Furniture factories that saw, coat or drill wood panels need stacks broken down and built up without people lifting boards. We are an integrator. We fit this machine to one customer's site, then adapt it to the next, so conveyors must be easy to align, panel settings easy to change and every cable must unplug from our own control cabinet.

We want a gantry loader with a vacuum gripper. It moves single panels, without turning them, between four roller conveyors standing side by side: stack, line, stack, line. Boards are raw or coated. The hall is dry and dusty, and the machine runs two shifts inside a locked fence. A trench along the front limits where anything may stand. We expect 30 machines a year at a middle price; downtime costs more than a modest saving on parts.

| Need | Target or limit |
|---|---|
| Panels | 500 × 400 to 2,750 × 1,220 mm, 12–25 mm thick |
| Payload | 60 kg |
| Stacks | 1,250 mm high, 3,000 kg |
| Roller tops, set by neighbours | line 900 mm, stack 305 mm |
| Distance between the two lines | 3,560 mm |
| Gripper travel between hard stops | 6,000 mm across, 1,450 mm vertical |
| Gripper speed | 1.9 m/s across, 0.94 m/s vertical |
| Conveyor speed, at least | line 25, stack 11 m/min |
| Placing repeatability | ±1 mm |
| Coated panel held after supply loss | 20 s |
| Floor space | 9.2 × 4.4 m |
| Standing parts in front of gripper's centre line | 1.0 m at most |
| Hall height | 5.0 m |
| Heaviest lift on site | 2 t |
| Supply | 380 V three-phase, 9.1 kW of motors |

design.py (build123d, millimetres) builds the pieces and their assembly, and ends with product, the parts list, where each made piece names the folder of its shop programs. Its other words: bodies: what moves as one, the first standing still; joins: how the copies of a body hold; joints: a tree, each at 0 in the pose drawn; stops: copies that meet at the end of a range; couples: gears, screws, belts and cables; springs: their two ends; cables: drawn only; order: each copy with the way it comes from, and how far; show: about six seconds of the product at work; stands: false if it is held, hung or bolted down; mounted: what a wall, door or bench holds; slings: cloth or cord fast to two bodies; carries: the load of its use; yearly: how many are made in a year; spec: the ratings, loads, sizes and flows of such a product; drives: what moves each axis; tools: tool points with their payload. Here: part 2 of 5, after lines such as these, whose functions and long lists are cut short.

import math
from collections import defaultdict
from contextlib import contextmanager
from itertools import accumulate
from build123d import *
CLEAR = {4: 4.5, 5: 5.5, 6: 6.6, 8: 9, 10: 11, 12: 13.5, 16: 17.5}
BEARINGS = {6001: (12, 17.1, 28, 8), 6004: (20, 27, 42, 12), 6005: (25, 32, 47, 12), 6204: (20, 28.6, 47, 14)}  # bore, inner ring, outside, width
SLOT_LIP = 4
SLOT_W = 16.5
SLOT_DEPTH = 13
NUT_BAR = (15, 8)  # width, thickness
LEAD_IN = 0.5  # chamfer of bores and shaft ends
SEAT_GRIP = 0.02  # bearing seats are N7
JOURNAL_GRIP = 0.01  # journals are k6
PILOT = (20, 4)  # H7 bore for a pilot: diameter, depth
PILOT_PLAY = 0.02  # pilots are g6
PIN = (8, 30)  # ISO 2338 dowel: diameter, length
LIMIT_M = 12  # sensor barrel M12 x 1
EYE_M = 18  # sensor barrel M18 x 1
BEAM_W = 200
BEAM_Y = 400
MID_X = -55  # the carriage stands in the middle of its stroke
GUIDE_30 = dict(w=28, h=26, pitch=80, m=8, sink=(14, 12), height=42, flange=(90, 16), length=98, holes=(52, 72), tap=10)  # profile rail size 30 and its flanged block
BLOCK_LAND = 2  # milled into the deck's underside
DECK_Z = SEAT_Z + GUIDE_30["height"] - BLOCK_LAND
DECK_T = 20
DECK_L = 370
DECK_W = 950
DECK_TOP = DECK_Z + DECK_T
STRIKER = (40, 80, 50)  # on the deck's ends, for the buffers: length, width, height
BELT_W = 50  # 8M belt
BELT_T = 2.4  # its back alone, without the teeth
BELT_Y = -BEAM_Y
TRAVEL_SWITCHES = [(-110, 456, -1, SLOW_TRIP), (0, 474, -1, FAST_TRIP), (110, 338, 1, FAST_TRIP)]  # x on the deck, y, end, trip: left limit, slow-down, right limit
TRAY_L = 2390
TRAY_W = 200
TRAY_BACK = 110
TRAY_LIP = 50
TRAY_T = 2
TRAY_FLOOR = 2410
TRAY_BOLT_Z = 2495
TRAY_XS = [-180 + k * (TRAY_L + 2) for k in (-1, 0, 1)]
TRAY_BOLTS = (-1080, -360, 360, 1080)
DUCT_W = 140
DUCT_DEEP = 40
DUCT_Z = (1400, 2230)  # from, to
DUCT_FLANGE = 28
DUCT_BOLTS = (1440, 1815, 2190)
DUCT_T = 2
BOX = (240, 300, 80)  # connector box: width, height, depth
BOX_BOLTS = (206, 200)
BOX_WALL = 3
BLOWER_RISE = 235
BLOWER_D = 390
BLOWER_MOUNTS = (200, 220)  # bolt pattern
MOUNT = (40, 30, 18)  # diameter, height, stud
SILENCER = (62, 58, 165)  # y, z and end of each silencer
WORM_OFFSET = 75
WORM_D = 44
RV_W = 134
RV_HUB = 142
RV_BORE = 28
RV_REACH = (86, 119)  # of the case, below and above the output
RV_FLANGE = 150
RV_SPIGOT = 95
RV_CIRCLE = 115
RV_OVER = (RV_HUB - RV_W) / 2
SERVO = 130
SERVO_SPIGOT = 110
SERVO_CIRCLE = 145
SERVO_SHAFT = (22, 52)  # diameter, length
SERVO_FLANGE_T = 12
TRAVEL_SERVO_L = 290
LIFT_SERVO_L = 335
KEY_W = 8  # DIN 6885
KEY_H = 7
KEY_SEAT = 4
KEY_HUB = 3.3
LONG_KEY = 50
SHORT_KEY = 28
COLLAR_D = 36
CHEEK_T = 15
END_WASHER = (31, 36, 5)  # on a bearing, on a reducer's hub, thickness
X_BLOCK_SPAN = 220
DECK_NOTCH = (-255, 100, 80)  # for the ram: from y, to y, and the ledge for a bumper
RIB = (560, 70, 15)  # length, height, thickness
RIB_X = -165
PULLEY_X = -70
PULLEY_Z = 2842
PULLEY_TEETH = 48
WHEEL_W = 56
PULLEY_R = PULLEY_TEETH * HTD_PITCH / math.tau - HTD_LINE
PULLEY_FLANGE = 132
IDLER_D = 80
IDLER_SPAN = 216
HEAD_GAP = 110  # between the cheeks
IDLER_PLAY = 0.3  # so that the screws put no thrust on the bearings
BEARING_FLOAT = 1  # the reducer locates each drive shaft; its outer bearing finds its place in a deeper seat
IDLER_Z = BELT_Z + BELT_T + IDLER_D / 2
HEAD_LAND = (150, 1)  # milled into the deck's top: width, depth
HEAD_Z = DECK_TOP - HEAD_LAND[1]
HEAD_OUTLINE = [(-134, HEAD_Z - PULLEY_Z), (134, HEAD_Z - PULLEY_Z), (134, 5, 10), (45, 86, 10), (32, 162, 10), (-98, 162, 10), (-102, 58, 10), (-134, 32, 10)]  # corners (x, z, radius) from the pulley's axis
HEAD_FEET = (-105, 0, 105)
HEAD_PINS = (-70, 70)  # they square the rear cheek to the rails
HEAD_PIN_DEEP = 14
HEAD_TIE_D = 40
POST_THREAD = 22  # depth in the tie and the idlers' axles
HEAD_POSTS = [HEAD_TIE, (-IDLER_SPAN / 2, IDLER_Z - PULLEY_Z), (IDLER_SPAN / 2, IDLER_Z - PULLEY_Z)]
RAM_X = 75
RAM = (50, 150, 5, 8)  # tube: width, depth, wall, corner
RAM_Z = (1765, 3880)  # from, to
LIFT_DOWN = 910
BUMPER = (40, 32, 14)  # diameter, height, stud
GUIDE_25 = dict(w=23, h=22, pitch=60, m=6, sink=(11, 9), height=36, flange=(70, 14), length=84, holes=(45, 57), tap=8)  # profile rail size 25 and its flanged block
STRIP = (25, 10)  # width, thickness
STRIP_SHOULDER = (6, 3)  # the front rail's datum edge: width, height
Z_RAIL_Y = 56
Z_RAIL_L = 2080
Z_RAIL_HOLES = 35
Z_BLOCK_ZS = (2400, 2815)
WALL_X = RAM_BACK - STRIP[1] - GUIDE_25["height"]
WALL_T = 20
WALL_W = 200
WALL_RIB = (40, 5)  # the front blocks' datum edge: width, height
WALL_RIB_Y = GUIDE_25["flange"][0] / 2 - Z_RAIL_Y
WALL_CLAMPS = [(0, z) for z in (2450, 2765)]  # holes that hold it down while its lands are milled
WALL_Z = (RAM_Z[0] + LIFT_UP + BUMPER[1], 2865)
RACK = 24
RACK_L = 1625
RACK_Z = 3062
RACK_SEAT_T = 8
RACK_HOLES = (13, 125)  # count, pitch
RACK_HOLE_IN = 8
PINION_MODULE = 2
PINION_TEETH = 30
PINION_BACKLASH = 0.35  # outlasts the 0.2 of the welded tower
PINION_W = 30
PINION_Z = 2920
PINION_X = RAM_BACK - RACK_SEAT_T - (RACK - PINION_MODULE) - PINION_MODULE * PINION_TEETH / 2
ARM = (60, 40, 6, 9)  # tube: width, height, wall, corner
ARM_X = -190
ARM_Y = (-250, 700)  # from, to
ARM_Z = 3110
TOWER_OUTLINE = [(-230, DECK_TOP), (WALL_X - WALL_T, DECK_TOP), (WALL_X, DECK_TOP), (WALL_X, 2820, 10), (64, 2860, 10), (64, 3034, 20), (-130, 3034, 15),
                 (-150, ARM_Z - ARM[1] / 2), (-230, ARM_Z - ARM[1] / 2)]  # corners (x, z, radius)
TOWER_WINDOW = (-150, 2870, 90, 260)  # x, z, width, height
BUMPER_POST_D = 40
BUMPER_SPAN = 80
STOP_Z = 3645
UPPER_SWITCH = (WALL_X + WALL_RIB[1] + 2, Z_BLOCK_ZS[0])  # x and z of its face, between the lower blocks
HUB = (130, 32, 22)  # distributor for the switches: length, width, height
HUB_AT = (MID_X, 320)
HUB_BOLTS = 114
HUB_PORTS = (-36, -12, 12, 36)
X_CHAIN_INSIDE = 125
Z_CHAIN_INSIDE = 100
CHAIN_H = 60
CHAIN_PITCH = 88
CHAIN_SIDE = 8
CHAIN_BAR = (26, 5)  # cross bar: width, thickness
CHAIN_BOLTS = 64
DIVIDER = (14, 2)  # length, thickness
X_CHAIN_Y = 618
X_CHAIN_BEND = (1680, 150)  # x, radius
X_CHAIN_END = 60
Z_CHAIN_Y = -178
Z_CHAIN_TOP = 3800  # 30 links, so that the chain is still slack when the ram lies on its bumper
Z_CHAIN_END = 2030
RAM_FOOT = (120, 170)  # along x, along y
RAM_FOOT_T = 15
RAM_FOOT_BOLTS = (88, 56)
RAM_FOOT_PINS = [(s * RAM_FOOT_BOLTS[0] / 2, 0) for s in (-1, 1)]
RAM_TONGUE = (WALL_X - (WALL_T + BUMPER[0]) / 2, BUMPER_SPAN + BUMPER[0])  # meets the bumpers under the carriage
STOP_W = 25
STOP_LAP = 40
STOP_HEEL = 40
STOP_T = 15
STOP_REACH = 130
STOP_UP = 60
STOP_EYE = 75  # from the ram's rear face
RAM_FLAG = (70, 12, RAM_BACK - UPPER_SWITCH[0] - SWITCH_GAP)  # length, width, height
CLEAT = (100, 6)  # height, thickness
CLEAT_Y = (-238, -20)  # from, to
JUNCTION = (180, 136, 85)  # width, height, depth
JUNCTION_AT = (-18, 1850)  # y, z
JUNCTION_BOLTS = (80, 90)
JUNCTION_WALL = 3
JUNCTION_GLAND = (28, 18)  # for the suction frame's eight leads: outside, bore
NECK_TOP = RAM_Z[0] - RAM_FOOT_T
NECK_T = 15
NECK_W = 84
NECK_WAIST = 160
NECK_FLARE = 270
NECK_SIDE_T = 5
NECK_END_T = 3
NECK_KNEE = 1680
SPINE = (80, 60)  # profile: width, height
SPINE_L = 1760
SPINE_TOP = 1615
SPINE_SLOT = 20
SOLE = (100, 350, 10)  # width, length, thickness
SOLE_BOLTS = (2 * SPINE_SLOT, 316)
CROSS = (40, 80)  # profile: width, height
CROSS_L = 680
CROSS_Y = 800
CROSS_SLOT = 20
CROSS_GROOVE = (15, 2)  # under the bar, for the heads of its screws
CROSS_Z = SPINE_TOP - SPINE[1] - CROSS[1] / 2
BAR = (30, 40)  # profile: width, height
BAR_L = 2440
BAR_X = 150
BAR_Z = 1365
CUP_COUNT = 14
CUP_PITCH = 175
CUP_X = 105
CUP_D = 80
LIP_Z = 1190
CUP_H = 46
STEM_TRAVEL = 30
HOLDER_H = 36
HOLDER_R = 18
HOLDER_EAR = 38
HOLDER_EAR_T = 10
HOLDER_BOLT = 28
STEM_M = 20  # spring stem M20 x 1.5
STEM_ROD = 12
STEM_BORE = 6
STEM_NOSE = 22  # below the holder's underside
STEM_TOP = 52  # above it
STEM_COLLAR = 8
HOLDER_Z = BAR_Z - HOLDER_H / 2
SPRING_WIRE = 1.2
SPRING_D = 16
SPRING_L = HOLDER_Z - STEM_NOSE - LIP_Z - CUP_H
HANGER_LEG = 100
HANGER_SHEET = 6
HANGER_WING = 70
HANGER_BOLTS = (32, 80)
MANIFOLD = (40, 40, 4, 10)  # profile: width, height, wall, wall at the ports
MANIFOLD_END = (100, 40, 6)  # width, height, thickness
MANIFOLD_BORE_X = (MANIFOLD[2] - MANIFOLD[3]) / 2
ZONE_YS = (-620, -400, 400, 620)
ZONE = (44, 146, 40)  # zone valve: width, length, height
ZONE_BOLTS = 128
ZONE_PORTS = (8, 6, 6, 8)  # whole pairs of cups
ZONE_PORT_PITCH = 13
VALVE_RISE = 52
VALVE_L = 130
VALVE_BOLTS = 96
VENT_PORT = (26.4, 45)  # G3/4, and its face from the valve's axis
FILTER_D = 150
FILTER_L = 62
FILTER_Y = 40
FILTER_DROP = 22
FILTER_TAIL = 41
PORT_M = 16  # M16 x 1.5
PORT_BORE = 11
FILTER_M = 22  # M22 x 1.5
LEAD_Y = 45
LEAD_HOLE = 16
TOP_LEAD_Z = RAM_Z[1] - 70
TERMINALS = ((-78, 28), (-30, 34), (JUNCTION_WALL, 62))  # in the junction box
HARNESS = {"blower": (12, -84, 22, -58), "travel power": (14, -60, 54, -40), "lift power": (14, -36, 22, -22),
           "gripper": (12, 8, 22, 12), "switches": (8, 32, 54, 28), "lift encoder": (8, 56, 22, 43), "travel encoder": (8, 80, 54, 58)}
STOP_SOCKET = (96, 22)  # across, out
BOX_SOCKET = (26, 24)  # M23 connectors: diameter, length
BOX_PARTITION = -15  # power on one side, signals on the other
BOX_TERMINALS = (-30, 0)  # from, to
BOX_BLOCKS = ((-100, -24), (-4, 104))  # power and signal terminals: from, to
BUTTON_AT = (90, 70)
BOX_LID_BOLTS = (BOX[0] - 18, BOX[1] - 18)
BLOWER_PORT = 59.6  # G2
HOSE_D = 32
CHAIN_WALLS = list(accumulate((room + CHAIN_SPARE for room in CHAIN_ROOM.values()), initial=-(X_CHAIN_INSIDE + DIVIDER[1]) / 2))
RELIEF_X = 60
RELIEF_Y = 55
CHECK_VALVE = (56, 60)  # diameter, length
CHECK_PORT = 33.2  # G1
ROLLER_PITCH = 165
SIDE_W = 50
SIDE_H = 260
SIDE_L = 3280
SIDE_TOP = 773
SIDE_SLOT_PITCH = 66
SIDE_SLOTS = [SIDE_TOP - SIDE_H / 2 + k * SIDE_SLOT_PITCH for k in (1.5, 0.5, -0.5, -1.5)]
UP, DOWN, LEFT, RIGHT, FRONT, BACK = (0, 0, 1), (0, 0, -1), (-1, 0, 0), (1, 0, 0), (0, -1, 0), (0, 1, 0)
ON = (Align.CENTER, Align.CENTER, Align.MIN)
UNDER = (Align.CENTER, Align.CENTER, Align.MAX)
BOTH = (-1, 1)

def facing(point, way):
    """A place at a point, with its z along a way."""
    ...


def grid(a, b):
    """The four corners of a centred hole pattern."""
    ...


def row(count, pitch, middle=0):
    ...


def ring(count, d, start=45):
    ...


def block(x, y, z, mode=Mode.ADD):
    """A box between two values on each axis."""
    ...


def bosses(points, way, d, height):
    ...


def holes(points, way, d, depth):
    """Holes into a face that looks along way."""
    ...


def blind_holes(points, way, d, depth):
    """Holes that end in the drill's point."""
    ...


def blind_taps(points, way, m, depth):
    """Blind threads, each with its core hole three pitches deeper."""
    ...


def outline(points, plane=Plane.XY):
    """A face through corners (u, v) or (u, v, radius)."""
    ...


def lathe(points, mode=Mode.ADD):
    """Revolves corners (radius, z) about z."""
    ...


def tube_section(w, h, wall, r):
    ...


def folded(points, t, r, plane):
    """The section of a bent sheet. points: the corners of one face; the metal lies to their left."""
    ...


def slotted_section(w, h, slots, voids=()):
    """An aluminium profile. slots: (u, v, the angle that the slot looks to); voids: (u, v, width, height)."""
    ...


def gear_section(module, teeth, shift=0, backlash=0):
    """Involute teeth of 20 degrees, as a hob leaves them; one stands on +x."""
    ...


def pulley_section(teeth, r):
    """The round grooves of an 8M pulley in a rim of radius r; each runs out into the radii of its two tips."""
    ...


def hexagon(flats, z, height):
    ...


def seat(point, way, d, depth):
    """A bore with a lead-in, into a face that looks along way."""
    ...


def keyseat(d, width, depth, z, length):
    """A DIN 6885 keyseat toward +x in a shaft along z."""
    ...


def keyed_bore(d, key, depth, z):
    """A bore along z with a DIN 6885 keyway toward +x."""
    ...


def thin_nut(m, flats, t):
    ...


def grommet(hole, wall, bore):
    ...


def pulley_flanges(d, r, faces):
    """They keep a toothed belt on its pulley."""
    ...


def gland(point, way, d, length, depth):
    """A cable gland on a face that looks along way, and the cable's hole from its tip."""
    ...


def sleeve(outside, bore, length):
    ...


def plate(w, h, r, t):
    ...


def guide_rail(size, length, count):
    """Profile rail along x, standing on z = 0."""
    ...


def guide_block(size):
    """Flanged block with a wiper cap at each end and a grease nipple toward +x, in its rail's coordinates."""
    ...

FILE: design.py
# ---------------------------------------------------------------- servo drives

def make_reducer_case():
    """Output axis along z with the mounting face on z = 0; the worm lies along x at +y, its flange toward -x."""
    (near, far), mid = RV_REACH, -RV_W / 2
    worm = facing((0, WORM_OFFSET, mid), LEFT)
    with BuildPart() as part:
        extrude(outline([(-near, -near, 14), (near, -near, 14), (near, far, 14), (-near, far, 14)], Plane.XY.offset(mid - 48)), 96)
        for y in row(8, 20, (far - near) / 2):  # cooling ribs
            block((near - 7, near), (y - 6, y + 6), (mid - 34, mid + 34), Mode.SUBTRACT)
        bosses([(0, 0, 0)], DOWN, RV_CIRCLE + 25, RV_W)
        bosses([(0, 0, 3)], DOWN, RV_SPIGOT - 0.05, RV_W + 6)
        with Locations(worm):
            Cylinder(42, RV_FLANGE, align=ON)
            with Locations((0, 0, RV_FLANGE)):
                Box(SERVO, SERVO, 18, align=UNDER)
        holes([(-RV_FLANGE, WORM_OFFSET, mid)], LEFT, SERVO_SPIGOT + 0.05, 6)
        holes([(-RV_FLANGE, WORM_OFFSET, mid)], LEFT, 35.2, 70)
        holes([(-90, WORM_OFFSET, mid)], LEFT, WORM_D + 0.2, 160)
        holes([(-RV_FLANGE, WORM_OFFSET + u, mid + v) for u, v in ring(4, SERVO_CIRCLE)], LEFT, 8, 18)
        holes([(0, 0, 3)], UP, 45.2, RV_W + 6)
        holes([(0, 0, mid + 16.1)], UP, 2 * WORM_OFFSET - WORM_D + 4, 32.2)
        for z, way in ((0, UP), (-RV_W, DOWN)):
            holes([(u, v, z) for u, v in ring(4, RV_CIRCLE)], way, 8, 14)
    return part.part


def make_reducer_wheel():
    with BuildPart() as part:
        bosses([(0, 0, RV_OVER)], DOWN, 45, RV_HUB)
        bosses([(0, 0, 16 - RV_W / 2)], DOWN, 2 * WORM_OFFSET - WORM_D - 1, 32)
        keyed_bore(RV_BORE, KEY_W, KEY_HUB, (RV_OVER - RV_HUB, RV_OVER))
    return part.part


def make_reducer_worm():
    """z = 0 is the reducer's flange."""
    with BuildPart() as part:
        bosses([(0, 0, -8)], DOWN, 35, 60)
        bosses([(0, 0, 89.9 - RV_FLANGE)], DOWN, WORM_D, 159.8)
        holes([(0, 0, -8)], UP, SERVO_SHAFT[0] + 0.02, SERVO_SHAFT[1] - 5)
        block((0, SERVO_SHAFT[0] / 2 + 2.8), (-3, 3), (-SERVO_SHAFT[1] - 3, -8), Mode.SUBTRACT)
    return part.part


def servo(length):
    """Flange on z = 0, shaft toward -z, the two keyed sockets toward +x."""
    half = SERVO / 2
    with BuildPart() as part:
        with BuildSketch():
            RectangleRounded(SERVO, SERVO, 8)
        extrude(amount=length - 45)
        with BuildSketch(Plane.XY.offset(SERVO_FLANGE_T)):  # corner reliefs for the screws
            with GridLocations(SERVO, SERVO, 2, 2):
                RectangleRounded(48, 48, 10)
        extrude(amount=length, mode=Mode.SUBTRACT)
        with BuildSketch(Plane.XY.offset(length - 100)):  # seam of the end shield
            Rectangle(SERVO + 2, SERVO + 2)
            Rectangle(SERVO - 3, SERVO - 3, mode=Mode.SUBTRACT)
        extrude(amount=2, mode=Mode.SUBTRACT)
        with BuildSketch(Plane.XY.offset(length - 45)):  # encoder
            Circle(50)
        extrude(amount=45, taper=8)
        bosses([(0, 0, 0)], DOWN, SERVO_SPIGOT, 5)
        bosses([(half - 5, 0, length - 75)], RIGHT, 36, 55)
        bosses([(40, 0, length - 28)], RIGHT, 24, 60)
        holes([(half + 50, 0, length - 75)], RIGHT, 15, 15)
        holes([(100, 0, length - 28)], RIGHT, 9, 15)
        holes([(0, 0, -5)], DOWN, SERVO_SHAFT[0] + 0.2, 25.1)
        holes([(0, 0, 19.9)], DOWN, 70.2, 120.2)
        holes([(u, v, SERVO_FLANGE_T) for u, v in ring(4, SERVO_CIRCLE)], UP, CLEAR[8], SERVO_FLANGE_T)
    return part.part


def make_travel_servo():
    return servo(TRAVEL_SERVO_L)


def make_lift_servo():
    return servo(LIFT_SERVO_L)


def rotor():
    d, length = SERVO_SHAFT
    with BuildPart() as part:
        lathe([(0, -length), (d / 2, -length), (d / 2, 20), (35, 20), (35, 140), (0, 140)])
        block((0, d / 2 + 2.5), (-2.99, 2.99), (4 - length, -12))
    return part.part


def make_travel_rotor():
    return rotor()


def make_lift_rotor():
    return rotor()


def shaft_steps(gap, width):
    """Along a drive shaft, from the reducer's face: the wheel's two faces and the bearing's two."""
    middle = CHEEK_T + gap / 2
    return middle - width / 2, middle + width / 2, CHEEK_T + gap, CHEEK_T + gap + BEARINGS[6005][3]


def drive_shaft(gap, width, key):
    wheel, past, _, end = shaft_steps(gap, width)
    r, collar, journal, start, c = (RV_BORE - 0.02) / 2, COLLAR_D / 2, (BEARINGS[6005][0] + JOURNAL_GRIP) / 2, RV_OVER - RV_HUB + 1, LEAD_IN
    with BuildPart() as part:
        lathe([(0, start), (r - c, start), (r, start + c), (r, RV_OVER), (collar, RV_OVER), (collar, wheel), (r, wheel), (r, past - 0.5 - c), (r - c, past - 0.5),
               (journal, past - 0.5), (journal, end - 0.5 - c), (journal - c, end - 0.5), (0, end - 0.5)])
        keyseat(RV_BORE, KEY_W, KEY_SEAT, -RV_W / 2, LONG_KEY)
        keyseat(RV_BORE, KEY_W, KEY_SEAT, (wheel + past) / 2 - 1, key)
        blind_taps([(0, 0, start)], DOWN, 8, 18)
        blind_taps([(0, 0, end - 0.5)], UP, 8, 18)
    return part.part


def make_travel_shaft():
    return drive_shaft(HEAD_GAP, WHEEL_W, LONG_KEY)


def make_lift_shaft():
    return drive_shaft(WALL_W, PINION_W + 4, SHORT_KEY)


def key(length, width=KEY_W, height=KEY_H):
    with BuildPart() as part:
        with BuildSketch():
            SlotOverall(length, width, rotation=90)
        extrude(amount=height)
    return part.part


def make_long_key():
    return key(LONG_KEY)


def make_short_key():
    return key(SHORT_KEY)


def make_bearing_washer():
    return sleeve(END_WASHER[0], CLEAR[8], END_WASHER[2])


def make_hub_washer():
    return sleeve(END_WASHER[1], CLEAR[8], END_WASHER[2])


def make_travel_spacer():
    return sleeve(BEARINGS[6005][1], BEARINGS[6005][0] + 0.1, (HEAD_GAP - WHEEL_W) / 2)


def make_lift_spacer():
    return sleeve(BEARINGS[6005][1], BEARINGS[6005][0] + 0.1, (WALL_W - PINION_W - 4) / 2)


def make_travel_pulley():
    with BuildPart() as part:
        extrude(pulley_section(PULLEY_TEETH, PULLEY_R), WHEEL_W)
        pulley_flanges(PULLEY_FLANGE, PULLEY_R, (0, WHEEL_W))
        keyed_bore(RV_BORE, KEY_W, KEY_HUB, (0, WHEEL_W))
    return part.part


def make_pinion():
    with BuildPart() as part:
        extrude(gear_section(PINION_MODULE, PINION_TEETH, 0, PINION_BACKLASH), PINION_W + 4)
        keyed_bore(RV_BORE, KEY_W, KEY_HUB, (0, PINION_W + 4))
    return part.part


def make_idler():
    r, (_, _, outside, deep) = IDLER_D / 2, BEARINGS[6004]
    with BuildPart() as part:
        lathe([(outside / 2 - 3, 0), (r - 1, 0), (r, 1), (r, WHEEL_W - 1), (r - 1, WHEEL_W), (outside / 2 - 3, WHEEL_W)])
        for z, way in ((0, DOWN), (WHEEL_W, UP)):
            seat((0, 0, z), way, outside - SEAT_GRIP, deep)
    return part.part


def head_post(body, reach):
    """A post between the cheeks, with a pilot in each. body: its corners (radius, z); reach: the front pilot's length."""
    r, start, end, c = (PILOT[0] - PILOT_PLAY) / 2, 0.5 - PILOT[1], HEAD_GAP + reach, LEAD_IN
    with BuildPart() as part:
        lathe([(0, start), (r - c, start), (r, start + c), (r, 0), *body, (r, HEAD_GAP), (r, end - c), (r - c, end), (0, end)])
        blind_taps([(0, 0, start)], DOWN, 10, POST_THREAD)
        blind_taps([(0, 0, end)], UP, 10, POST_THREAD)
    return part.part


def make_idler_axle():
    """Its journal has no shoulder at the front, so that pilot stands on the floor of its bore."""
    (bore, collar, _, _), shoulder = BEARINGS[6004], (HEAD_GAP - WHEEL_W) / 2
    r = (bore + JOURNAL_GRIP) / 2
    return head_post([(collar / 2 - 0.5, 0), (collar / 2 - 0.5, shoulder), (r, shoulder), (r, HEAD_GAP - 2)], PILOT[1])


def make_idler_spacer():
    return sleeve(BEARINGS[6004][1] - 1, BEARINGS[6004][0] - JOURNAL_GRIP, (HEAD_GAP - WHEEL_W) / 2 - IDLER_PLAY)


def make_head_tie():
    return head_post([(HEAD_TIE_D / 2, 0), (HEAD_TIE_D / 2, HEAD_GAP)], PILOT[1] - 0.5)


def make_omega_loop():
    idler, r = Vector(IDLER_SPAN / 2, IDLER_Z - PULLEY_Z), IDLER_D / 2
    meet = math.degrees(math.atan2(idler.Y, idler.X) + math.acos((PULLEY_R + BELT_T + r) / idler.length))
    polar = lambda radius, angle: Vector(radius, 0).rotate(Axis.Z, angle)
    flip = lambda p: Vector(-p.X, p.Y)
    with BuildPart() as part:
        with BuildSketch():
            with BuildLine():
                tips = []
                for off in (0, BELT_T):
                    a, b, c = (idler + polar(r + BELT_T - off, angle) for angle in (245, (425 + meet) / 2, 180 + meet))
                    top = polar(PULLEY_R + off, meet)
                    ThreePointArc(top, polar(PULLEY_R + off, 90), flip(top))
                    for side in (Vector, flip):
                        ThreePointArc(side(a), side(b), side(c))
                        Line(side(c), side(top))
                    tips.append(a)
                Line(*tips)
                Line(*map(flip, tips))
            make_face()
        extrude(amount=BELT_W / 2, both=True)
    return part.part


def head_cheek(z, way):
    """About the pulley's axis; its inner face lies at z and looks along way."""
    with BuildPart() as part:
        extrude(outline(HEAD_OUTLINE), CHEEK_T)
        holes([(*p, CHEEK_T) for p in HEAD_POSTS], UP, CLEAR[10], CHEEK_T)
        for p in HEAD_POSTS:
            seat((*p, z), way, *PILOT)
        blind_taps([(x, HEAD_Z - PULLEY_Z, CHEEK_T / 2) for x in HEAD_FEET], FRONT, 8, 18)
    return part.part


def reducer_seat(x, y):
    seat((x, y, 0), DOWN, RV_SPIGOT, CHEEK_T)
    holes([(x + u, y + v, CHEEK_T) for u, v in ring(4, RV_CIRCLE)], UP, CLEAR[8], CHEEK_T)


def bearing_seat(x, y):
    _, _, outside, width = BEARINGS[6005]
    seat((x, y, 0), DOWN, outside - SEAT_GRIP, width + BEARING_FLOAT)
    holes([(x, y, 0)], DOWN, outside - 6, CHEEK_T)


def make_rear_head_cheek():
    with BuildPart() as part:
        add(head_cheek(CHEEK_T, UP))
        reducer_seat(0, 0)
        blind_holes([(x, HEAD_Z - PULLEY_Z, CHEEK_T / 2) for x in HEAD_PINS], FRONT, PIN[0], HEAD_PIN_DEEP)
    return part.part


def make_front_head_cheek():
    with BuildPart() as part:
        add(head_cheek(0, DOWN))
        bearing_seat(0, 0)
    return part.part


# ---------------------------------------------------------------- carriage

def make_travel_block():
    return guide_block(GUIDE_30)


def x_block_holes():
    return [(MID_X + x + u, y + v) for x, y in grid(X_BLOCK_SPAN, 2 * BEAM_Y) for u, v in grid(*GUIDE_30["holes"])]


def head_feet():
    return [(PULLEY_X + x, BELT_Y + s * (HEAD_GAP + CHEEK_T) / 2) for x in HEAD_FEET for s in BOTH]


def head_pins():
    return [(PULLEY_X + x, BELT_Y + (HEAD_GAP + CHEEK_T) / 2) for x in HEAD_PINS]


def travel_switches():
    return [(MID_X + x, y) for x, y, _, _ in TRAVEL_SWITCHES]


def block_lands():
    """From y, to y. The front blocks lie against their land's front edge; the rear ones find their place."""
    half = GUIDE_30["flange"][0] / 2
    return [(-BEAM_Y - half, half + 2 - BEAM_Y), (BEAM_Y - half - 1, BEAM_Y + half + 1)]


def make_deck():
    left, right, half, (front, rear, ledge), notch = MID_X - DECK_L / 2, MID_X + DECK_L / 2, DECK_W / 2, DECK_NOTCH, WALL_X - WALL_T
    with BuildPart() as part:
        extrude(outline([(left, -half, 8), (right, -half, 8), (right, front, 8), (notch, front, 10), (notch, rear), (44, rear), (60, ledge, 8), (right, ledge, 8),
                         (right, half + 20, 8), (left, half + 20, 8)]), DECK_T)
        for ys in block_lands():
            block((left, right), ys, (0, BLOCK_LAND), Mode.SUBTRACT)
        block((left, right), (-half, HEAD_LAND[0] - half), (DECK_T - HEAD_LAND[1], DECK_T), Mode.SUBTRACT)
        holes([(x, y, DECK_T) for x, y in x_block_holes()], UP, CLEAR[10], DECK_T)
        holes([(x, y, DECK_T) for x, y in head_pins()], UP, PIN[0], DECK_T)
        holes([(x, y, DECK_T) for x, y in head_feet()], UP, CLEAR[8], DECK_T)
        holes([(x, y, DECK_T) for x, y in travel_switches()], UP, LIMIT_M, DECK_T)
        holes([(HUB_AT[0] + s * HUB_BOLTS / 2, HUB_AT[1], DECK_T) for s in BOTH], UP, 6, DECK_T)
    return part.part


def make_striker():
    with BuildPart() as part:
        Box(*STRIKER)
    return part.part


def make_switch_hub():
    """Four keyed M12 sockets on top; the trunk cable leaves toward -y."""
    length, w, h = HUB
    with BuildPart() as part:
        add(plate(length, w, 6, 8))
        block((-48, 48), (-w / 2, w / 2), (0, h))
        bosses([(x, 0, h) for x in HUB_PORTS], UP, 15, 30)
        holes([(x, 0, h + 30) for x in HUB_PORTS], UP, 5.2, 8)
        holes([(0, -w / 2, h / 2)], FRONT, 8.2, 10)
        holes([(s * HUB_BOLTS / 2, 0, 8) for s in BOTH], UP, CLEAR[6], 8)
    return part.part


def make_deck_rib():
    (length, h, t) = RIB
    with BuildPart() as part:
        extrude(outline([(-length / 2, 0), (-length / 2, -20), (-130, -h), (130, -h), (length / 2, -20), (length / 2, 0)]), t)
    return part.part


def z_block_holes():
    return [(s * Z_RAIL_Y + v, z + u) for s in BOTH for z in Z_BLOCK_ZS for u, v in grid(*GUIDE_25["holes"])]


def make_guide_wall():
    with BuildPart() as part:
        block((-WALL_W / 2, WALL_W / 2), WALL_Z, (0, WALL_T))
        block((WALL_RIB_Y, WALL_RIB_Y + WALL_RIB[0]), WALL_Z, (0, WALL_T + WALL_RIB[1]))
        holes([(y, z, WALL_T) for y, z in z_block_holes()], UP, CLEAR[8], WALL_T)
        holes([(0, UPPER_SWITCH[1], 0)], DOWN, LIMIT_M, WALL_T + WALL_RIB[1])
        holes([(*p, 0) for p in WALL_CLAMPS], DOWN, CLEAR[6], WALL_T + WALL_RIB[1])
        blind_taps([(y, WALL_Z[0], WALL_T / 2) for y in row(2, BUMPER_SPAN)], FRONT, 8, BUMPER[2] + 2)
    return part.part


def make_wall_gusset():
    face, back = WALL_X - WALL_T, RIB_X + RIB[2]
    with BuildPart() as part:
        extrude(outline([(face, DECK_Z), (back, DECK_Z), (back, DECK_Z - RIB[1]), (face - 15, Z_BLOCK_ZS[0] + 50), (face, Z_BLOCK_ZS[0] + 50)]), CHEEK_T)
    return part.part


def tower_cheek():
    x, z, w, h = TOWER_WINDOW
    with BuildPart() as part:
        extrude(outline(TOWER_OUTLINE), CHEEK_T)
        with BuildSketch():
            with Locations((x, z)):
                RectangleRounded(w, h, 30)
        extrude(amount=CHEEK_T, mode=Mode.SUBTRACT)
    return part.part


def make_rear_tower_cheek():
    with BuildPart() as part:
        add(tower_cheek())
        reducer_seat(PINION_X, PINION_Z)
    return part.part


def make_front_tower_cheek():
    with BuildPart() as part:
        add(tower_cheek())
        bearing_seat(PINION_X, PINION_Z)
        holes([(PINION_X + u, PINION_Z + v, CHEEK_T) for u, v in ring(4, RV_CIRCLE)], UP, 15, CHEEK_T)  # for the driver
    return part.part


def make_chain_arm():
    """Along y."""
    with BuildPart() as part:
        extrude(Plane.XZ.offset(-ARM_Y[1]) * tube_section(*ARM), ARM_Y[1] - ARM_Y[0])
        holes([(0, X_CHAIN_Y + s * CHAIN_BOLTS / 2, ARM[1] / 2) for s in BOTH], UP, 6, ARM[2])
        holes([(-ARM[0] / 2, Z_CHAIN_Y + s * CHAIN_BOLTS / 2, 0) for s in BOTH], LEFT, 6, ARM[2])
    return part.part


def make_arm_cap():
    return plate(*ARM[:2], ARM[3], 3)


def make_bumper_post():
    length = STOP_Z - LIFT_DOWN - BUMPER[1] - DECK_TOP
    with BuildPart() as part:
        Cylinder(BUMPER_POST_D / 2, length, align=ON)
        blind_taps([(0, 0, length)], UP, 8, BUMPER[2] + 2)
    return part.part


def make_bumper():
    d, h, stud = BUMPER
    with BuildPart() as part:
        lathe([(0, -stud), (4, -stud), (4, 0), (d / 2, 0), (d / 2, h, 3), (0, h)])
    return part.part


# ---------------------------------------------------------------- ram

def make_ram_tube():
    """About its own axis, at its true height."""
    w, _, wall, _ = RAM
    with BuildPart() as part:
        extrude(Plane.XY.offset(RAM_Z[0]) * tube_section(*RAM), RAM_Z[1] - RAM_Z[0])
        holes([(w / 2, y, JUNCTION_AT[1] + z) for y, z in grid(*JUNCTION_BOLTS)], RIGHT, 5, wall)
        holes([(w / 2, LEAD_Y, z) for z in (JUNCTION_AT[1], TOP_LEAD_Z)], RIGHT, LEAD_HOLE, wall)  # the limit's lead runs inside
    return part.part


def make_rail_strip():
    with BuildPart() as part:
        Box(Z_RAIL_L, *STRIP, align=ON)
        holes([(x, 0, STRIP[1]) for x in row(Z_RAIL_HOLES, GUIDE_25["pitch"])], UP, GUIDE_25["m"], STRIP[1])
    return part.part


def make_datum_strip():
    edge, (w, h) = GUIDE_25["w"] / 2, STRIP_SHOULDER
    with BuildPart() as part:
        add(make_rail_strip())
        block((-Z_RAIL_L / 2, Z_RAIL_L / 2), (edge, edge + w), (0, STRIP[1] + h))
    return part.part


def make_rack_seat():
    """An angle along x: the rack lies on one leg and is screwed to the other."""
    t, w, h = RACK_SEAT_T, RACK + RACK_SEAT_T, RACK
    with BuildPart() as part:
        extrude(outline([(0, 0), (w, 0), (w, t), (t, t), (t, h), (0, h)], Plane.YZ), RACK_L / 2, both=True)
        holes([(x, 0, t + RACK_HOLE_IN) for x in row(*RACK_HOLES)], FRONT, 6, t)
    return part.part


def make_rack():
    """Along x with its back on z = 0; a tooth gap faces the pinion."""
    m, lean = PINION_MODULE, math.tan(math.radians(20))
    pitch, start = math.pi * m, (PINION_Z - RACK_Z + RACK_L / 2) % (math.pi * m) - RACK_L / 2
    top, root = pitch / 4 + m * lean, pitch / 4 - 1.25 * m * lean
    gaps = [start + k * pitch for k in range(1, int(RACK_L / pitch) - 1)]
    teeth = [p for x in gaps for p in ((x - top, RACK), (x - root, RACK - 2.25 * m), (x + root, RACK - 2.25 * m), (x + top, RACK))]
    with BuildPart() as part:
        extrude(outline([(RACK_L / 2, RACK), (RACK_L / 2, 0), (-RACK_L / 2, 0), (-RACK_L / 2, RACK), *teeth], Plane.XZ), RACK / 2, both=True)
        for d, depth in ((7, RACK), (11, 7)):
            holes([(x, RACK / 2, RACK_HOLE_IN) for x in row(*RACK_HOLES)], BACK, d, depth)
    return part.part


def make_lift_rail():
    return guide_rail(GUIDE_25, Z_RAIL_L, Z_RAIL_HOLES)


def make_lift_block():
    return guide_block(GUIDE_25)


def make_ram_foot():
    a, b, (tip, tongue) = RAM_FOOT[0] / 2, RAM_FOOT[1] / 2, RAM_TONGUE
    with BuildPart() as part:
        extrude(outline([(a, -b, 8), (a, b, 8), (-a, b, 8), (-a, tongue / 2, 8), (tip - RAM_X, tongue / 2, 8), (tip - RAM_X, -tongue / 2, 8), (-a, -tongue / 2, 8), (-a, -b, 8)]), RAM_FOOT_T)
        holes([(x, y, RAM_FOOT_T) for x, y in grid(*RAM_FOOT_BOLTS)], UP, CLEAR[10], RAM_FOOT_T)
        holes([(x, y, RAM_FOOT_T) for x, y in RAM_FOOT_PINS], UP, PIN[0], RAM_FOOT_T)
    return part.part


def make_ram_stop():
    """x = 0 lies in line with the ram's rear face. The heel lands on the bumper with y = 0; the shelf beyond it holds the lower limit's sensor."""
    with BuildPart() as part:
        extrude(outline([(-STOP_LAP, 0, 3), (STOP_REACH, 0, 3), (STOP_REACH, STOP_T, 3), (STOP_HEEL, STOP_T, 10), (0, STOP_UP, 3), (-STOP_LAP, STOP_UP, 3)]), STOP_W)
        holes([(STOP_EYE, STOP_T, STOP_W / 2)], BACK, EYE_M, STOP_T)
    return part.part


def make_ram_flag():
    with BuildPart() as part:
        Box(*RAM_FLAG, align=ON)
    return part.part


def make_chain_cleat():
    h, t = CLEAT
    with BuildPart() as part:
        with Locations((sum(CLEAT_Y) / 2, 0)):
            add(plate(CLEAT_Y[1] - CLEAT_Y[0], h, 4, t))
        holes([(Z_CHAIN_Y + s * CHAIN_BOLTS / 2, 0, t) for s in BOTH], UP, 6, t)
    return part.part

def make_junction_box():
    """Its back is z = 0, about the ram's axis; a row of terminals stands inside."""
    (w, h, deep), t, y = JUNCTION, JUNCTION_WALL, JUNCTION_AT[0]
    with BuildPart() as part:
        with Locations((y, 0)):
            add(plate(w, h, 6, deep))
        block((y - w / 2 + t, y + w / 2 - t), (t - h / 2, h / 2 - t), (t, deep), Mode.SUBTRACT)
        corners = [(y + u, v) for u, v in grid(w - 16, h - 16)]
        bosses([(u, v, t) for u, v in corners], UP, 13, deep - t)
        holes([(u, v, deep) for u, v in corners], UP, 4, 14)
        block(*TERMINALS)
        bosses([(y - w / 2, 25, 45)], LEFT, 30, 26)  # glands
        bosses([(y + 40, -h / 2, 55)], FRONT, JUNCTION_GLAND[0], 10)
        holes([(y - w / 2 - 26, 25, 45)], LEFT, 13, 26 + t)
        holes([(y + 40, -h / 2 - 10, 55)], FRONT, JUNCTION_GLAND[1], 10 + t)
        holes([(u, v, t) for u, v in grid(*JUNCTION_BOLTS)], UP, CLEAR[5], t)
        bosses([(LEAD_Y, 0, 0)], DOWN, LEAD_HOLE - 0.4, RAM[2] + 1)
        holes([(LEAD_Y, 0, t)], UP, 12, t + RAM[2] + 1)
    return part.part


def make_grommet():
    return grommet(LEAD_HOLE, RAM[2], 6)


def make_junction_lid():
    w, h, _ = JUNCTION
    with BuildPart() as part:
        add(plate(w, h, 6, JUNCTION_WALL))
        holes([(u, v, JUNCTION_WALL) for u, v in grid(w - 16, h - 16)], UP, CLEAR[4], JUNCTION_WALL)
    return part.part


# ---------------------------------------------------------------- suction frame

def make_neck_plate():
    with BuildPart() as part:
        add(plate(*RAM_FOOT, 8, NECK_T))
        holes([(x, y, NECK_T) for x, y in grid(*RAM_FOOT_BOLTS)], UP, 10, NECK_T)
        holes([(x, y, NECK_T) for x, y in RAM_FOOT_PINS], UP, PIN[0], NECK_T)
    return part.part


def neck_edge():
    """One edge of the flared neck, from the top down."""
    return [(NECK_WAIST / 2, NECK_TOP - NECK_T), (NECK_WAIST / 2, NECK_KNEE), (NECK_FLARE / 2, SPINE_TOP + SOLE[2] + 18), (NECK_FLARE / 2, SPINE_TOP + SOLE[2])]


def make_neck_side():
    top, knee, hip, foot = neck_edge()
    edge = [top, (*knee, 30), (*hip, 10), foot]
    with BuildPart() as part:
        extrude(outline(edge + [(-p[0], *p[1:]) for p in edge[::-1]]), NECK_SIDE_T)
    return part.part


def make_neck_end():
    top, knee, hip, foot = neck_edge()
    toe = (knee[0] + (hip[0] - knee[0]) * 0.95, foot[1] + 4)
    with BuildPart() as part:
        extrude(folded([(toe[0] - 6, toe[1]), (knee[0] - 6, knee[1]), (top[0] - 6, top[1])], NECK_END_T, 6, Plane.YZ), NECK_W / 2 - NECK_SIDE_T, both=True)
    return part.part


def make_neck_sole():
    with BuildPart() as part:
        add(plate(*SOLE[:2], 8, SOLE[2]))
        holes([(x, y, SOLE[2]) for x, y in grid(*SOLE_BOLTS)], UP, CLEAR[8], SOLE[2])
    return part.part


def make_spine():
    w, h = SPINE
    slots = [(s * SPINE_SLOT, k * h / 2, 90 * k) for s in BOTH for k in BOTH]
    with BuildPart() as part:
        extrude(slotted_section(w, h, slots, [(0, 0, 17, 54), (-24.5, 0, 25, 28), (24.5, 0, 25, 28)]), SPINE_L / 2, both=True)
    return part.part


def make_cross_bar():
    w, h = CROSS
    slots = [(s * w / 2, k * CROSS_SLOT, 90 - 90 * s) for s in BOTH for k in BOTH]
    voids = [(s * 13, v, 8, tall) for s in BOTH for v, tall in ((-34, 5), (0, 17), (34, 5))]  # beside a solid web, through which the screws clamp
    with BuildPart() as part:
        extrude(slotted_section(w, h, slots, [*voids, (0, -h / 2, CROSS_GROOVE[0], 2 * CROSS_GROOVE[1])]), CROSS_L / 2, both=True)
        holes([(0, h / 2, s * SPINE_SLOT) for s in BOTH], BACK, CLEAR[8], h)
    return part.part


def make_cup_bar():
    w, h = BAR
    with BuildPart() as part:
        extrude(slotted_section(w, h, [(s * w / 2, 0, 90 - 90 * s) for s in BOTH], [(0, k * 14, 24, 6) for k in BOTH]), BAR_L / 2, both=True)
    return part.part


def make_cup_nut_bar():
    (w, t), count = NUT_BAR, CUP_COUNT // 2
    with BuildPart() as part:
        Box(w, (count - 1) * CUP_PITCH + 50, t, align=UNDER)
        holes([(0, y, 0) for y in row(count, CUP_PITCH)], UP, 8, t)
    return part.part


def end_cap(w, h):
    """A cap for a profile's end, with a peg for each of two opposite slots."""
    with BuildPart() as part:
        add(plate(w, h, 2.5, 4))
        for s in BOTH:
            u = s * (w / 2 - (SLOT_LIP + SLOT_DEPTH) / 2)
            block((u - 4.5, u + 4.5), (h / 2 - 20 - SLOT_W / 2, h / 2 - 20 + SLOT_W / 2), (-8, 0))
    return part.part


def make_bar_cap():
    return end_cap(*BAR)


def make_cross_cap():
    return end_cap(*CROSS)


def make_bar_hanger():
    """The leg lies on a cup bar's outer face, x = 0; the wing on a cross bar's side, y = 0."""
    t, top = HANGER_SHEET, CROSS_Z + CROSS[1] / 2 - 2
    with BuildPart() as part:
        extrude(folded([(0, HANGER_LEG), (0, 0), (HANGER_WING, 0)], t, 6, Plane.XY.offset(BAR_Z - 18)), top - BAR_Z + 18)
        block((0, HANGER_WING), (0, 16), (0, CROSS_Z - CROSS[1] / 2), Mode.SUBTRACT)
        holes([(0, y, BAR_Z) for y in HANGER_BOLTS], LEFT, CLEAR[8], t)
        holes([(HANGER_WING - 22, 0, CROSS_Z + k * CROSS_SLOT) for k in BOTH], FRONT, CLEAR[8], t)
    return part.part


def make_cup_holder():
    """A slice of profile, about the stem; its back lies on the cup bar toward +x."""
    back, r = BAR_X - BAR[0] / 2 - CUP_X, HOLDER_R
    with BuildPart() as part:
        extrude(outline([(back, -r, 1), (back, HOLDER_EAR, 1), (back - HOLDER_EAR_T, HOLDER_EAR, 1), (back - HOLDER_EAR_T, r, 1), (-r, r, 5), (-r, -r, 5)]), HOLDER_H)
        holes([(0, 0, HOLDER_H)], UP, STEM_M + 0.5, HOLDER_H)
        holes([(back, HOLDER_BOLT, HOLDER_H / 2)], RIGHT, CLEAR[8], HOLDER_EAR_T)
    return part.part


def make_stem_guide():
    with BuildPart() as part:
        bosses([(0, 0, -STEM_NOSE)], UP, STEM_M, STEM_NOSE + STEM_TOP)
        hexagon(27, -8, 8)
        holes([(0, 0, STEM_TOP)], UP, STEM_ROD + 0.08, STEM_NOSE + STEM_TOP)
    return part.part


def make_stem_rod():
    """Hollow, with a collar on top and an M12 x 1 end for the cup."""
    low = LIP_Z + CUP_H - 12 - HOLDER_Z
    with BuildPart() as part:
        bosses([(0, 0, low)], UP, STEM_ROD, STEM_TOP - low)
        bosses([(0, 0, low + 12)], UP, STEM_ROD + 1, SPRING_L - STEM_TRAVEL)
        bosses([(0, 0, STEM_TOP)], UP, 17, STEM_COLLAR)
        holes([(0, 0, STEM_TOP + STEM_COLLAR)], UP, STEM_BORE, STEM_TOP + STEM_COLLAR - low)
        holes([(0, 0, STEM_TOP + STEM_COLLAR)], UP, 10, STEM_COLLAR)
    return part.part


def make_stem_nut():
    return thin_nut(STEM_M, 30, 10)


def make_stem_spring():
    return sleeve(SPRING_D, SPRING_D - 2 * SPRING_WIRE, SPRING_L)


def make_suction_cup():
    r = CUP_D / 2
    with BuildPart() as part:
        lathe([(r - 2, 0), (r, 0), (r, 2), (26, 14, 10), (13, 24, 4), (13, 30), (10, 30), (10, CUP_H), (STEM_ROD / 2, CUP_H), (STEM_ROD / 2, CUP_H - 13),
               (STEM_BORE / 2, CUP_H - 13), (STEM_BORE / 2, 11), (23, 9)])
    return part.part


def make_stem_elbow():
    """Swivelling push-in elbow for 8 mm tube, toward -x. The flow valve in it shuts off a cup that no panel covers."""
    with BuildPart() as part:
        bosses([(0, 0, 0)], DOWN, 10, 7)
        bosses([(0, 0, 0)], UP, 15, 25)
        bosses([(0, 0, 17)], LEFT, 14, 24)
        holes([(0, 0, -7)], DOWN, STEM_BORE, 26)
        holes([(-24, 0, 17)], LEFT, 8.1, 25)
    return part.part


def make_manifold():
    """A profile along z, with a thick wall for the ports toward +x."""
    half, (w, h, wall, port) = CROSS_Y - CROSS[0] / 2 - MANIFOLD_END[2], MANIFOLD
    with BuildPart() as part:
        with BuildSketch():
            RectangleRounded(w, h, 3)
            with Locations((MANIFOLD_BORE_X, 0)):
                RectangleRounded(w - wall - port, h - 2 * wall, 2, mode=Mode.SUBTRACT)
        extrude(amount=half, both=True)
        holes([(w / 2, 0, z) for z in ZONE_YS], RIGHT, PORT_M, port)
        holes([(w / 2, 0, FILTER_Y)], RIGHT, FILTER_M, port)
        holes([(w / 2, 0, 80 - half)], RIGHT, 10, port)
    return part.part


def make_manifold_end():
    w, h, t = MANIFOLD_END
    with BuildPart() as part:
        add(plate(w, h + 12, 4, t))
        holes([(s * (w / 2 - 13), 0, t) for s in BOTH], UP, CLEAR[8], t)
    return part.part


def make_zone_fitting():
    """Push-in fitting for 12 mm tube."""
    with BuildPart() as part:
        bosses([(0, 0, 0)], DOWN, PORT_M, 8)
        hexagon(21, 0, 22)
        holes([(0, 0, 22)], UP, PORT_BORE, 30)
        holes([(0, 0, 22)], UP, 12.1, 16)
    return part.part


def zone_valve(ways):
    """Solenoid valve on a distributor; the cups' tubes leave upward, the supply comes from -x."""
    (w, length, h), half = ZONE, max(ZONE_PORTS) * ZONE_PORT_PITCH / 2
    with BuildPart() as part:
        block((-12, 12), (-length / 2, length / 2), (0, 6))
        block((-14, 14), (-half - 2, half + 2), (0, h - 12))
        block((-w + 14, -14), (8, 44), (2, h + 14))  # coil
        bosses([(-14, -20, 14)], LEFT, 20, 16)
        holes([(0, y, h - 12) for y in row(ways, ZONE_PORT_PITCH)], UP, 8.1, 14)
        holes([(-30, -20, 14)], LEFT, 12.1, 30)
        block((-5, 5), (2 - half, half - 2), (8, 18), Mode.SUBTRACT)
        holes([(-22, 26, h + 14)], UP, 5.2, 8)
        holes([(0, s * ZONE_BOLTS / 2, 6) for s in BOTH], UP, CLEAR[8], 6)
    return part.part


def make_zone_valve():
    return zone_valve(ZONE_PORTS[0])


def make_inner_zone_valve():
    return zone_valve(ZONE_PORTS[1])


def make_vacuum_valve():
    """Brass diaphragm valve along y, with a hose tail at each end and its vent port toward -x."""
    axis, half = VALVE_RISE, VALVE_L / 2
    with BuildPart() as part:
        block((-32, 32), (-VALVE_BOLTS / 2 - 12, VALVE_BOLTS / 2 + 12), (0, 6))
        block((-24, 24), (-30, 30), (0, axis))
        bosses([(0, -half, axis)], BACK, 50, VALVE_L)
        bosses([(0, -half - 25, axis)], BACK, 38, VALVE_L + 50)
        block((-38, 38), (-38, 38), (axis + 12, axis + 34))
        bosses([(0, 0, axis)], LEFT, 36, VENT_PORT[1])
        holes([(0, half + 25, axis)], BACK, 32.2, VALVE_L + 50)
        holes([(-VENT_PORT[1], 0, axis)], LEFT, VENT_PORT[0], 14)
        holes([(-VENT_PORT[1], 0, axis)], LEFT, 20, VENT_PORT[1])
        holes([(s * SPINE_SLOT, s * VALVE_BOLTS / 2, 6) for s in BOTH], UP, CLEAR[8], 6)
        holes([(s * SPINE_SLOT, s * VALVE_BOLTS / 2, axis + 34) for s in BOTH], UP, 15, axis + 28)
        bosses([(0, 0, axis + 34)], UP, 16, 50)
    return part.part


def make_vent_filter():
    """Air comes in through its porous cap."""
    with BuildPart() as part:
        bosses([(0, 0, 0)], DOWN, VENT_PORT[0], 12)
        hexagon(30, 0, 8)
        lathe([(0, 8), (14, 8), (12, 36, 4), (0, 36)])
        holes([(0, 0, -12)], DOWN, 19, 44)
    return part.part


def make_valve_coil():
    with BuildPart() as part:
        add(plate(54, 60, 5, 56))
        holes([(0, 0, 0)], DOWN, 16, 52)
        holes([(0, 30, 36)], BACK, 5.2, 8)
    return part.part


def make_vacuum_filter():
    """Its port on z = 0 screws into the manifold; the hose tail points toward -x."""
    r = FILTER_D / 2
    with BuildPart() as part:
        with Locations((0, -FILTER_DROP)):
            add(Solid.revolve(outline([(0, 22), (r - 5, 22), (r - 5, FILTER_L - 18), (r, FILTER_L - 18), (r, FILTER_L - 10), (r - 10, FILTER_L - 6), (20, FILTER_L), (0, FILTER_L)], Plane.XZ), 360, Axis.Z))
        bosses([(0, 0, 0)], UP, 38, 24)
        bosses([(0, 0, 0)], DOWN, FILTER_M, 8)
        bosses([(10 - r, -FILTER_DROP, FILTER_TAIL)], LEFT, 37, 40)
        holes([(0, 0, -8)], DOWN, 18, 36)
        holes([(-30 - r, -FILTER_DROP, FILTER_TAIL)], LEFT, 32.2, 50)
        holes([(0, -FILTER_DROP, FILTER_L - 12)], UP, FILTER_D - 16, FILTER_L - 37)
    return part.part


def make_vacuum_switch():
    with BuildPart() as part:
        bosses([(0, 0, 0)], DOWN, 10, 8)
        bosses([(0, 0, 0)], UP, 16, 8)
        block((-16, 16), (-16, 16), (8, 42))
        holes([(0, 16, 25)], BACK, 5.2, 8)
    return part.part


# ---------------------------------------------------------------- energy chains

def pins_along(path):
    """Points one link apart along a path."""
    fine = path.positions([k / 2000 for k in range(2001)])
    pins = [fine[0]]
    for p in fine:
        if (p - pins[-1]).length >= CHAIN_PITCH:
            pins.append(p)
    return pins if (fine[-1] - pins[-1]).length > CHAIN_PITCH / 2 else pins[:-1], fine[-1]


def energy_chain(path, floors, inside, dividers):
    """Links along a path in the xy plane, with dividers in every second one. Each end link has a floor, on the side given, with two screw holes at the path's end."""
    pins, last = pins_along(path)
    pins, half, (bar, t) = [*pins, last], inside / 2 + CHAIN_SIDE, CHAIN_BAR
    links = [Location(Plane((a + b) / 2, x_dir=b - a, z_dir=UP)) for a, b in zip(pins, pins[1:])]
    ends = [Location(Plane(pins[0], x_dir=pins[1] - pins[0], z_dir=UP)), Location(Plane(pins[-1], x_dir=pins[-1] - pins[-2], z_dir=UP))]
    with BuildPart() as part:
        with BuildSketch(Plane.XY.offset(half - CHAIN_SIDE)):
            for link, a, b in zip(links, pins, pins[1:]):
                with Locations(link):
                    Rectangle((b - a).length - 10, CHAIN_H)
            with Locations(*pins[1:-1]):
                Circle(CHAIN_H / 2 - 2)
            with Locations(*ends):
                Rectangle(40, CHAIN_H)
        extrude(amount=CHAIN_SIDE - 1)
        bosses([(p.X, p.Y, half - 1) for p in pins[1:-1]], UP, 26, 1)
        mirror(about=Plane.XY)
        with Locations(*[link * Pos(0, s * (CHAIN_H - t) / 2) for link in links[1:-1] for s in BOTH]):
            Box(bar, t, inside)
        with Locations(*[link * Pos(0, 0, -lane) for link in links[1:-1:2] for lane in dividers]):
            Box(DIVIDER[0], CHAIN_H - t, DIVIDER[1])
        for end, side in zip(ends, floors):
            with Locations(end * Pos(0, side * (CHAIN_H - t) / 2)):
                Box(40, t, inside)
                with Locations(*[facing((0, 0, s * CHAIN_BOLTS / 2), BACK) for s in BOTH]):
                    Cylinder(CLEAR[6] / 2, t, mode=Mode.SUBTRACT)
    return part.part


def travel_path():
    """From the carriage's arm to the tray."""
    (x, r), top, low = X_CHAIN_BEND, ARM_Z + (ARM[1] + CHAIN_H) / 2, TRAY_FLOOR + CHAIN_H / 2
    with BuildLine() as path:
        level = Line((ARM_X, top), (ARM_X + 2 * CHAIN_PITCH - 20, top))
        crest = Vector(x, low + r) + Vector(0, r).rotate(Axis.Z, -13)
        Line(level @ 1, crest)
        ThreePointArc(crest, (x + r, low + r), (x, low))
        Line((x, low), (X_CHAIN_END, low))
    return path.wire()


def lift_path():
    """From the carriage's arm to the ram."""
    left, right = ARM_X - (ARM[0] + CHAIN_H) / 2, RAM_X + (RAM[0] - CHAIN_H) / 2
    spring = Z_CHAIN_TOP - (right - left) / 2
    with BuildLine() as path:
        Line((left, ARM_Z), (left, spring))
        ThreePointArc((left, spring), ((left + right) / 2, Z_CHAIN_TOP), (right, spring))
        Line((right, spring), (right, Z_CHAIN_END))
    return path.wire()


def make_travel_chain():
    return energy_chain(travel_path(), (-1, 1), X_CHAIN_INSIDE, CHAIN_WALLS[1:-1])


def make_lift_chain():
    return energy_chain(lift_path(), (-1, 1), Z_CHAIN_INSIDE, [0])


def make_chain_tray():
    """Along x; y = 0 lies on the rear beam, z = 0 is its floor."""
    t = TRAY_T
    with BuildPart() as part:
        extrude(folded([(0, TRAY_BACK), (0, -t), (TRAY_W, -t), (TRAY_W, TRAY_LIP)], t, 3, Plane.YZ), TRAY_L / 2, both=True)
        holes([(x, 0, TRAY_BOLT_Z - TRAY_FLOOR) for x in TRAY_BOLTS], FRONT, CLEAR[8], t)
        holes([(X_CHAIN_END - TRAY_XS[1], X_CHAIN_Y - BEAM_Y - BEAM_W / 2 + s * CHAIN_BOLTS / 2, 0) for s in BOTH], UP, CLEAR[6], t)
    return part.part


# ---------------------------------------------------------------- blower, duct and connector box

def make_blower():
    """Side-channel blower: base on z = 0, motor toward +x, a silencer each side under it."""
    r, (a, b), (y, z, end) = BLOWER_D / 2, BLOWER_MOUNTS, SILENCER
    with BuildPart() as part:
        block((-a / 2 - 20, a / 2 + 20), (-b / 2 - 18, b / 2 + 18), (0, 5))
        block((-110, 80), (-70, 70), (0, 110))
        bosses([(-100, s * y, z) for s in BOTH], RIGHT, 100, end + 100)
        with Locations(facing((0, 0, BLOWER_RISE), RIGHT)):
            add(Solid.revolve(outline([(0, -140), (100, -140, 10), (120, -155, 20), (r - 16, -155, 34), (r - 16, -52, 34), (115, -52, 12), (100, -66), (74, -60), (74, 110),
                                       (86, 112), (86, 185, 8), (66, 205, 4), (0, 205)], Plane.XZ), 360, Axis.Z))
            with Locations((0, 0, -112)):
                Cylinder(r - 4, 12)
            with PolarLocations(0, 44):  # cooling fins round the side channel
                add(Solid.extrude(outline([(112, -150), (r - 22, -162), (r, -135), (r, -72), (r - 22, -44), (112, -50)], Plane.XZ.offset(-2)), (0, -4, 0)))
            with Locations((0, 0, -56)):
                with PolarLocations(78, 18):
                    Box(14, 4, 162, align=ON)
        block((10, 120), (-55, 55), (BLOWER_RISE + 70, BLOWER_RISE + 150))  # terminal box
        bosses([(65, -55, BLOWER_RISE + 118)], FRONT, 28, 24)
        with Locations(facing((-112, 0, BLOWER_RISE + r + 10), RIGHT)):  # lifting eye
            Torus(16, 5)
        holes([(65, -79, BLOWER_RISE + 118)], FRONT, 13, 30)
        holes([(end, s * y, z) for s in BOTH], RIGHT, BLOWER_PORT, 200)
        holes([(u, v, 5) for u, v in grid(a, b)], UP, CLEAR[8], 5)
    return part.part


def make_blower_mount():
    d, h, stud = MOUNT
    with BuildPart() as part:
        lathe([(0, -10), (4, -10), (4, 0), (d / 2, 0), (d / 2, h), (4, h), (4, h + stud), (0, h + stud)])
    return part.part


def make_relief_valve():
    """A tee on the blower's inlet, along x, with the valve on top and the branch toward +y."""
    with BuildPart() as part:
        bosses([(-16, 0, 0)], RIGHT, BLOWER_PORT, 18)
        bosses([(0, 0, 0)], RIGHT, 68, RELIEF_X + 32)
        bosses([(RELIEF_X, 0, 0)], BACK, 48, RELIEF_Y)
        bosses([(RELIEF_X, 0, 0)], UP, 44, 125)
        holes([(-16, 0, 0)], LEFT, 50, RELIEF_X + 40)
        holes([(RELIEF_X, RELIEF_Y, 0)], BACK, CHECK_PORT, RELIEF_Y)
    return part.part


def make_check_valve():
    """It screws into the tee at z = 0 and takes the hose; its flap shuts when the blower stops."""
    d, length = CHECK_VALVE
    with BuildPart() as part:
        bosses([(0, 0, 0)], DOWN, CHECK_PORT, 16)
        hexagon(41, 0, 10)
        lathe([(0, 10), (d / 2, 10, 4), (d / 2, length - 20, 4), (20, length - 20), (20, length), (0, length)])
        holes([(0, 0, length)], UP, 25, length + 16)
        holes([(0, 0, length)], UP, HOSE_D + 0.2, 24)
    return part.part


def make_duct():
    """A top hat along z; y = 0 lies on the post."""
    a, b, (low, high) = DUCT_W / 2, DUCT_W / 2 + DUCT_FLANGE, DUCT_Z
    with BuildPart() as part:
        extrude(folded([(-b, 0), (-a, 0), (-a, DUCT_DEEP), (a, DUCT_DEEP), (a, 0), (b, 0)], DUCT_T, 3, Plane.XY.offset(low)), high - low)
        holes([(s * (DUCT_W + DUCT_FLANGE + 4) / 2, 0, z) for s in BOTH for z in DUCT_BOLTS], FRONT, CLEAR[6], DUCT_T)
    return part.part


def box_sockets():
    return [*[(u, out) for _, u, out, _ in HARNESS.values()], STOP_SOCKET]


def make_connector_box():
    """Its back is z = 0: glands at -y for the machine's cables, and at +y a keyed socket for each of them and for the stop button."""
    (w, h, _), t, deep, (plug, length) = BOX, BOX_WALL, BOX[2] - BOX_WALL, BOX_SOCKET
    with BuildPart() as part:
        add(plate(w, h, 6, deep))
        block((t - w / 2, w / 2 - t), (t - h / 2, h / 2 - t), (t, deep), Mode.SUBTRACT)
        bosses([(u, v, t) for u, v in grid(*BOX_LID_BOLTS)], UP, 15, deep - t)
        holes([(u, v, deep) for u, v in grid(*BOX_LID_BOLTS)], UP, 4, 10)
        block((BOX_PARTITION - 1, BOX_PARTITION + 1), (-h / 2, h / 2), (t, deep - 2))
        for across in BOX_BLOCKS:
            block(across, BOX_TERMINALS, (t, 64))
        holes([(u, v, t) for u, v in grid(*BOX_BOLTS)], UP, CLEAR[6], t)
        for d, u, out, _ in HARNESS.values():
            gland((u, -h / 2, out), FRONT, d, 24, 24 + t)
        for u, out in box_sockets():
            bosses([(u, h / 2, out)], BACK, plug, length)
            holes([(u, h / 2 + length, out)], BACK, plug - 5, length - 8)
            block((u - 1.5, u + 1.5), (h / 2, h / 2 + length), (out + plug / 2 - 5, out + plug / 2 - 1))  # key
    return part.part


def make_connector_lid():
    with BuildPart() as part:
        add(plate(*BOX[:2], 6, BOX_WALL))
        holes([(u, v, BOX_WALL) for u, v in grid(*BOX_LID_BOLTS)], UP, CLEAR[4], BOX_WALL)
        holes([(*BUTTON_AT, BOX_WALL)], UP, 22, BOX_WALL)
    return part.part


def make_stop_button():
    with BuildPart() as part:
        lathe([(0, -45), (11, -45), (11, 0), (15, 0), (15, 14), (20, 14), (20, 26, 6), (0, 28)])
    return part.part


# ---------------------------------------------------------------- raised conveyors

def make_side_rail():
    levels = [z - SIDE_TOP + SIDE_H / 2 for z in SIDE_SLOTS]
    slots = [(0, SIDE_H / 2, 90), (0, -SIDE_H / 2, 270), *[(s * SIDE_W / 2, z, 90 - 90 * s) for s in BOTH for z in levels]]
    voids = [*[(0, z, 42, 42) for z in row(3, SIDE_SLOT_PITCH)], *[(0, z, 16, 16) for z in levels]]
    with BuildPart() as part:
        extrude(slotted_section(SIDE_W, SIDE_H, slots, voids), SIDE_L / 2, both=True)
    return part.part


def make_nut_bar():
    """It holds five roller brackets."""
    w, t = NUT_BAR
    with BuildPart() as part:
        Box(w, 4 * ROLLER_PITCH + 60, t, align=UNDER)
        holes([(0, y, 0) for y in row(5, ROLLER_PITCH)], UP, 8, t)
    return part.part
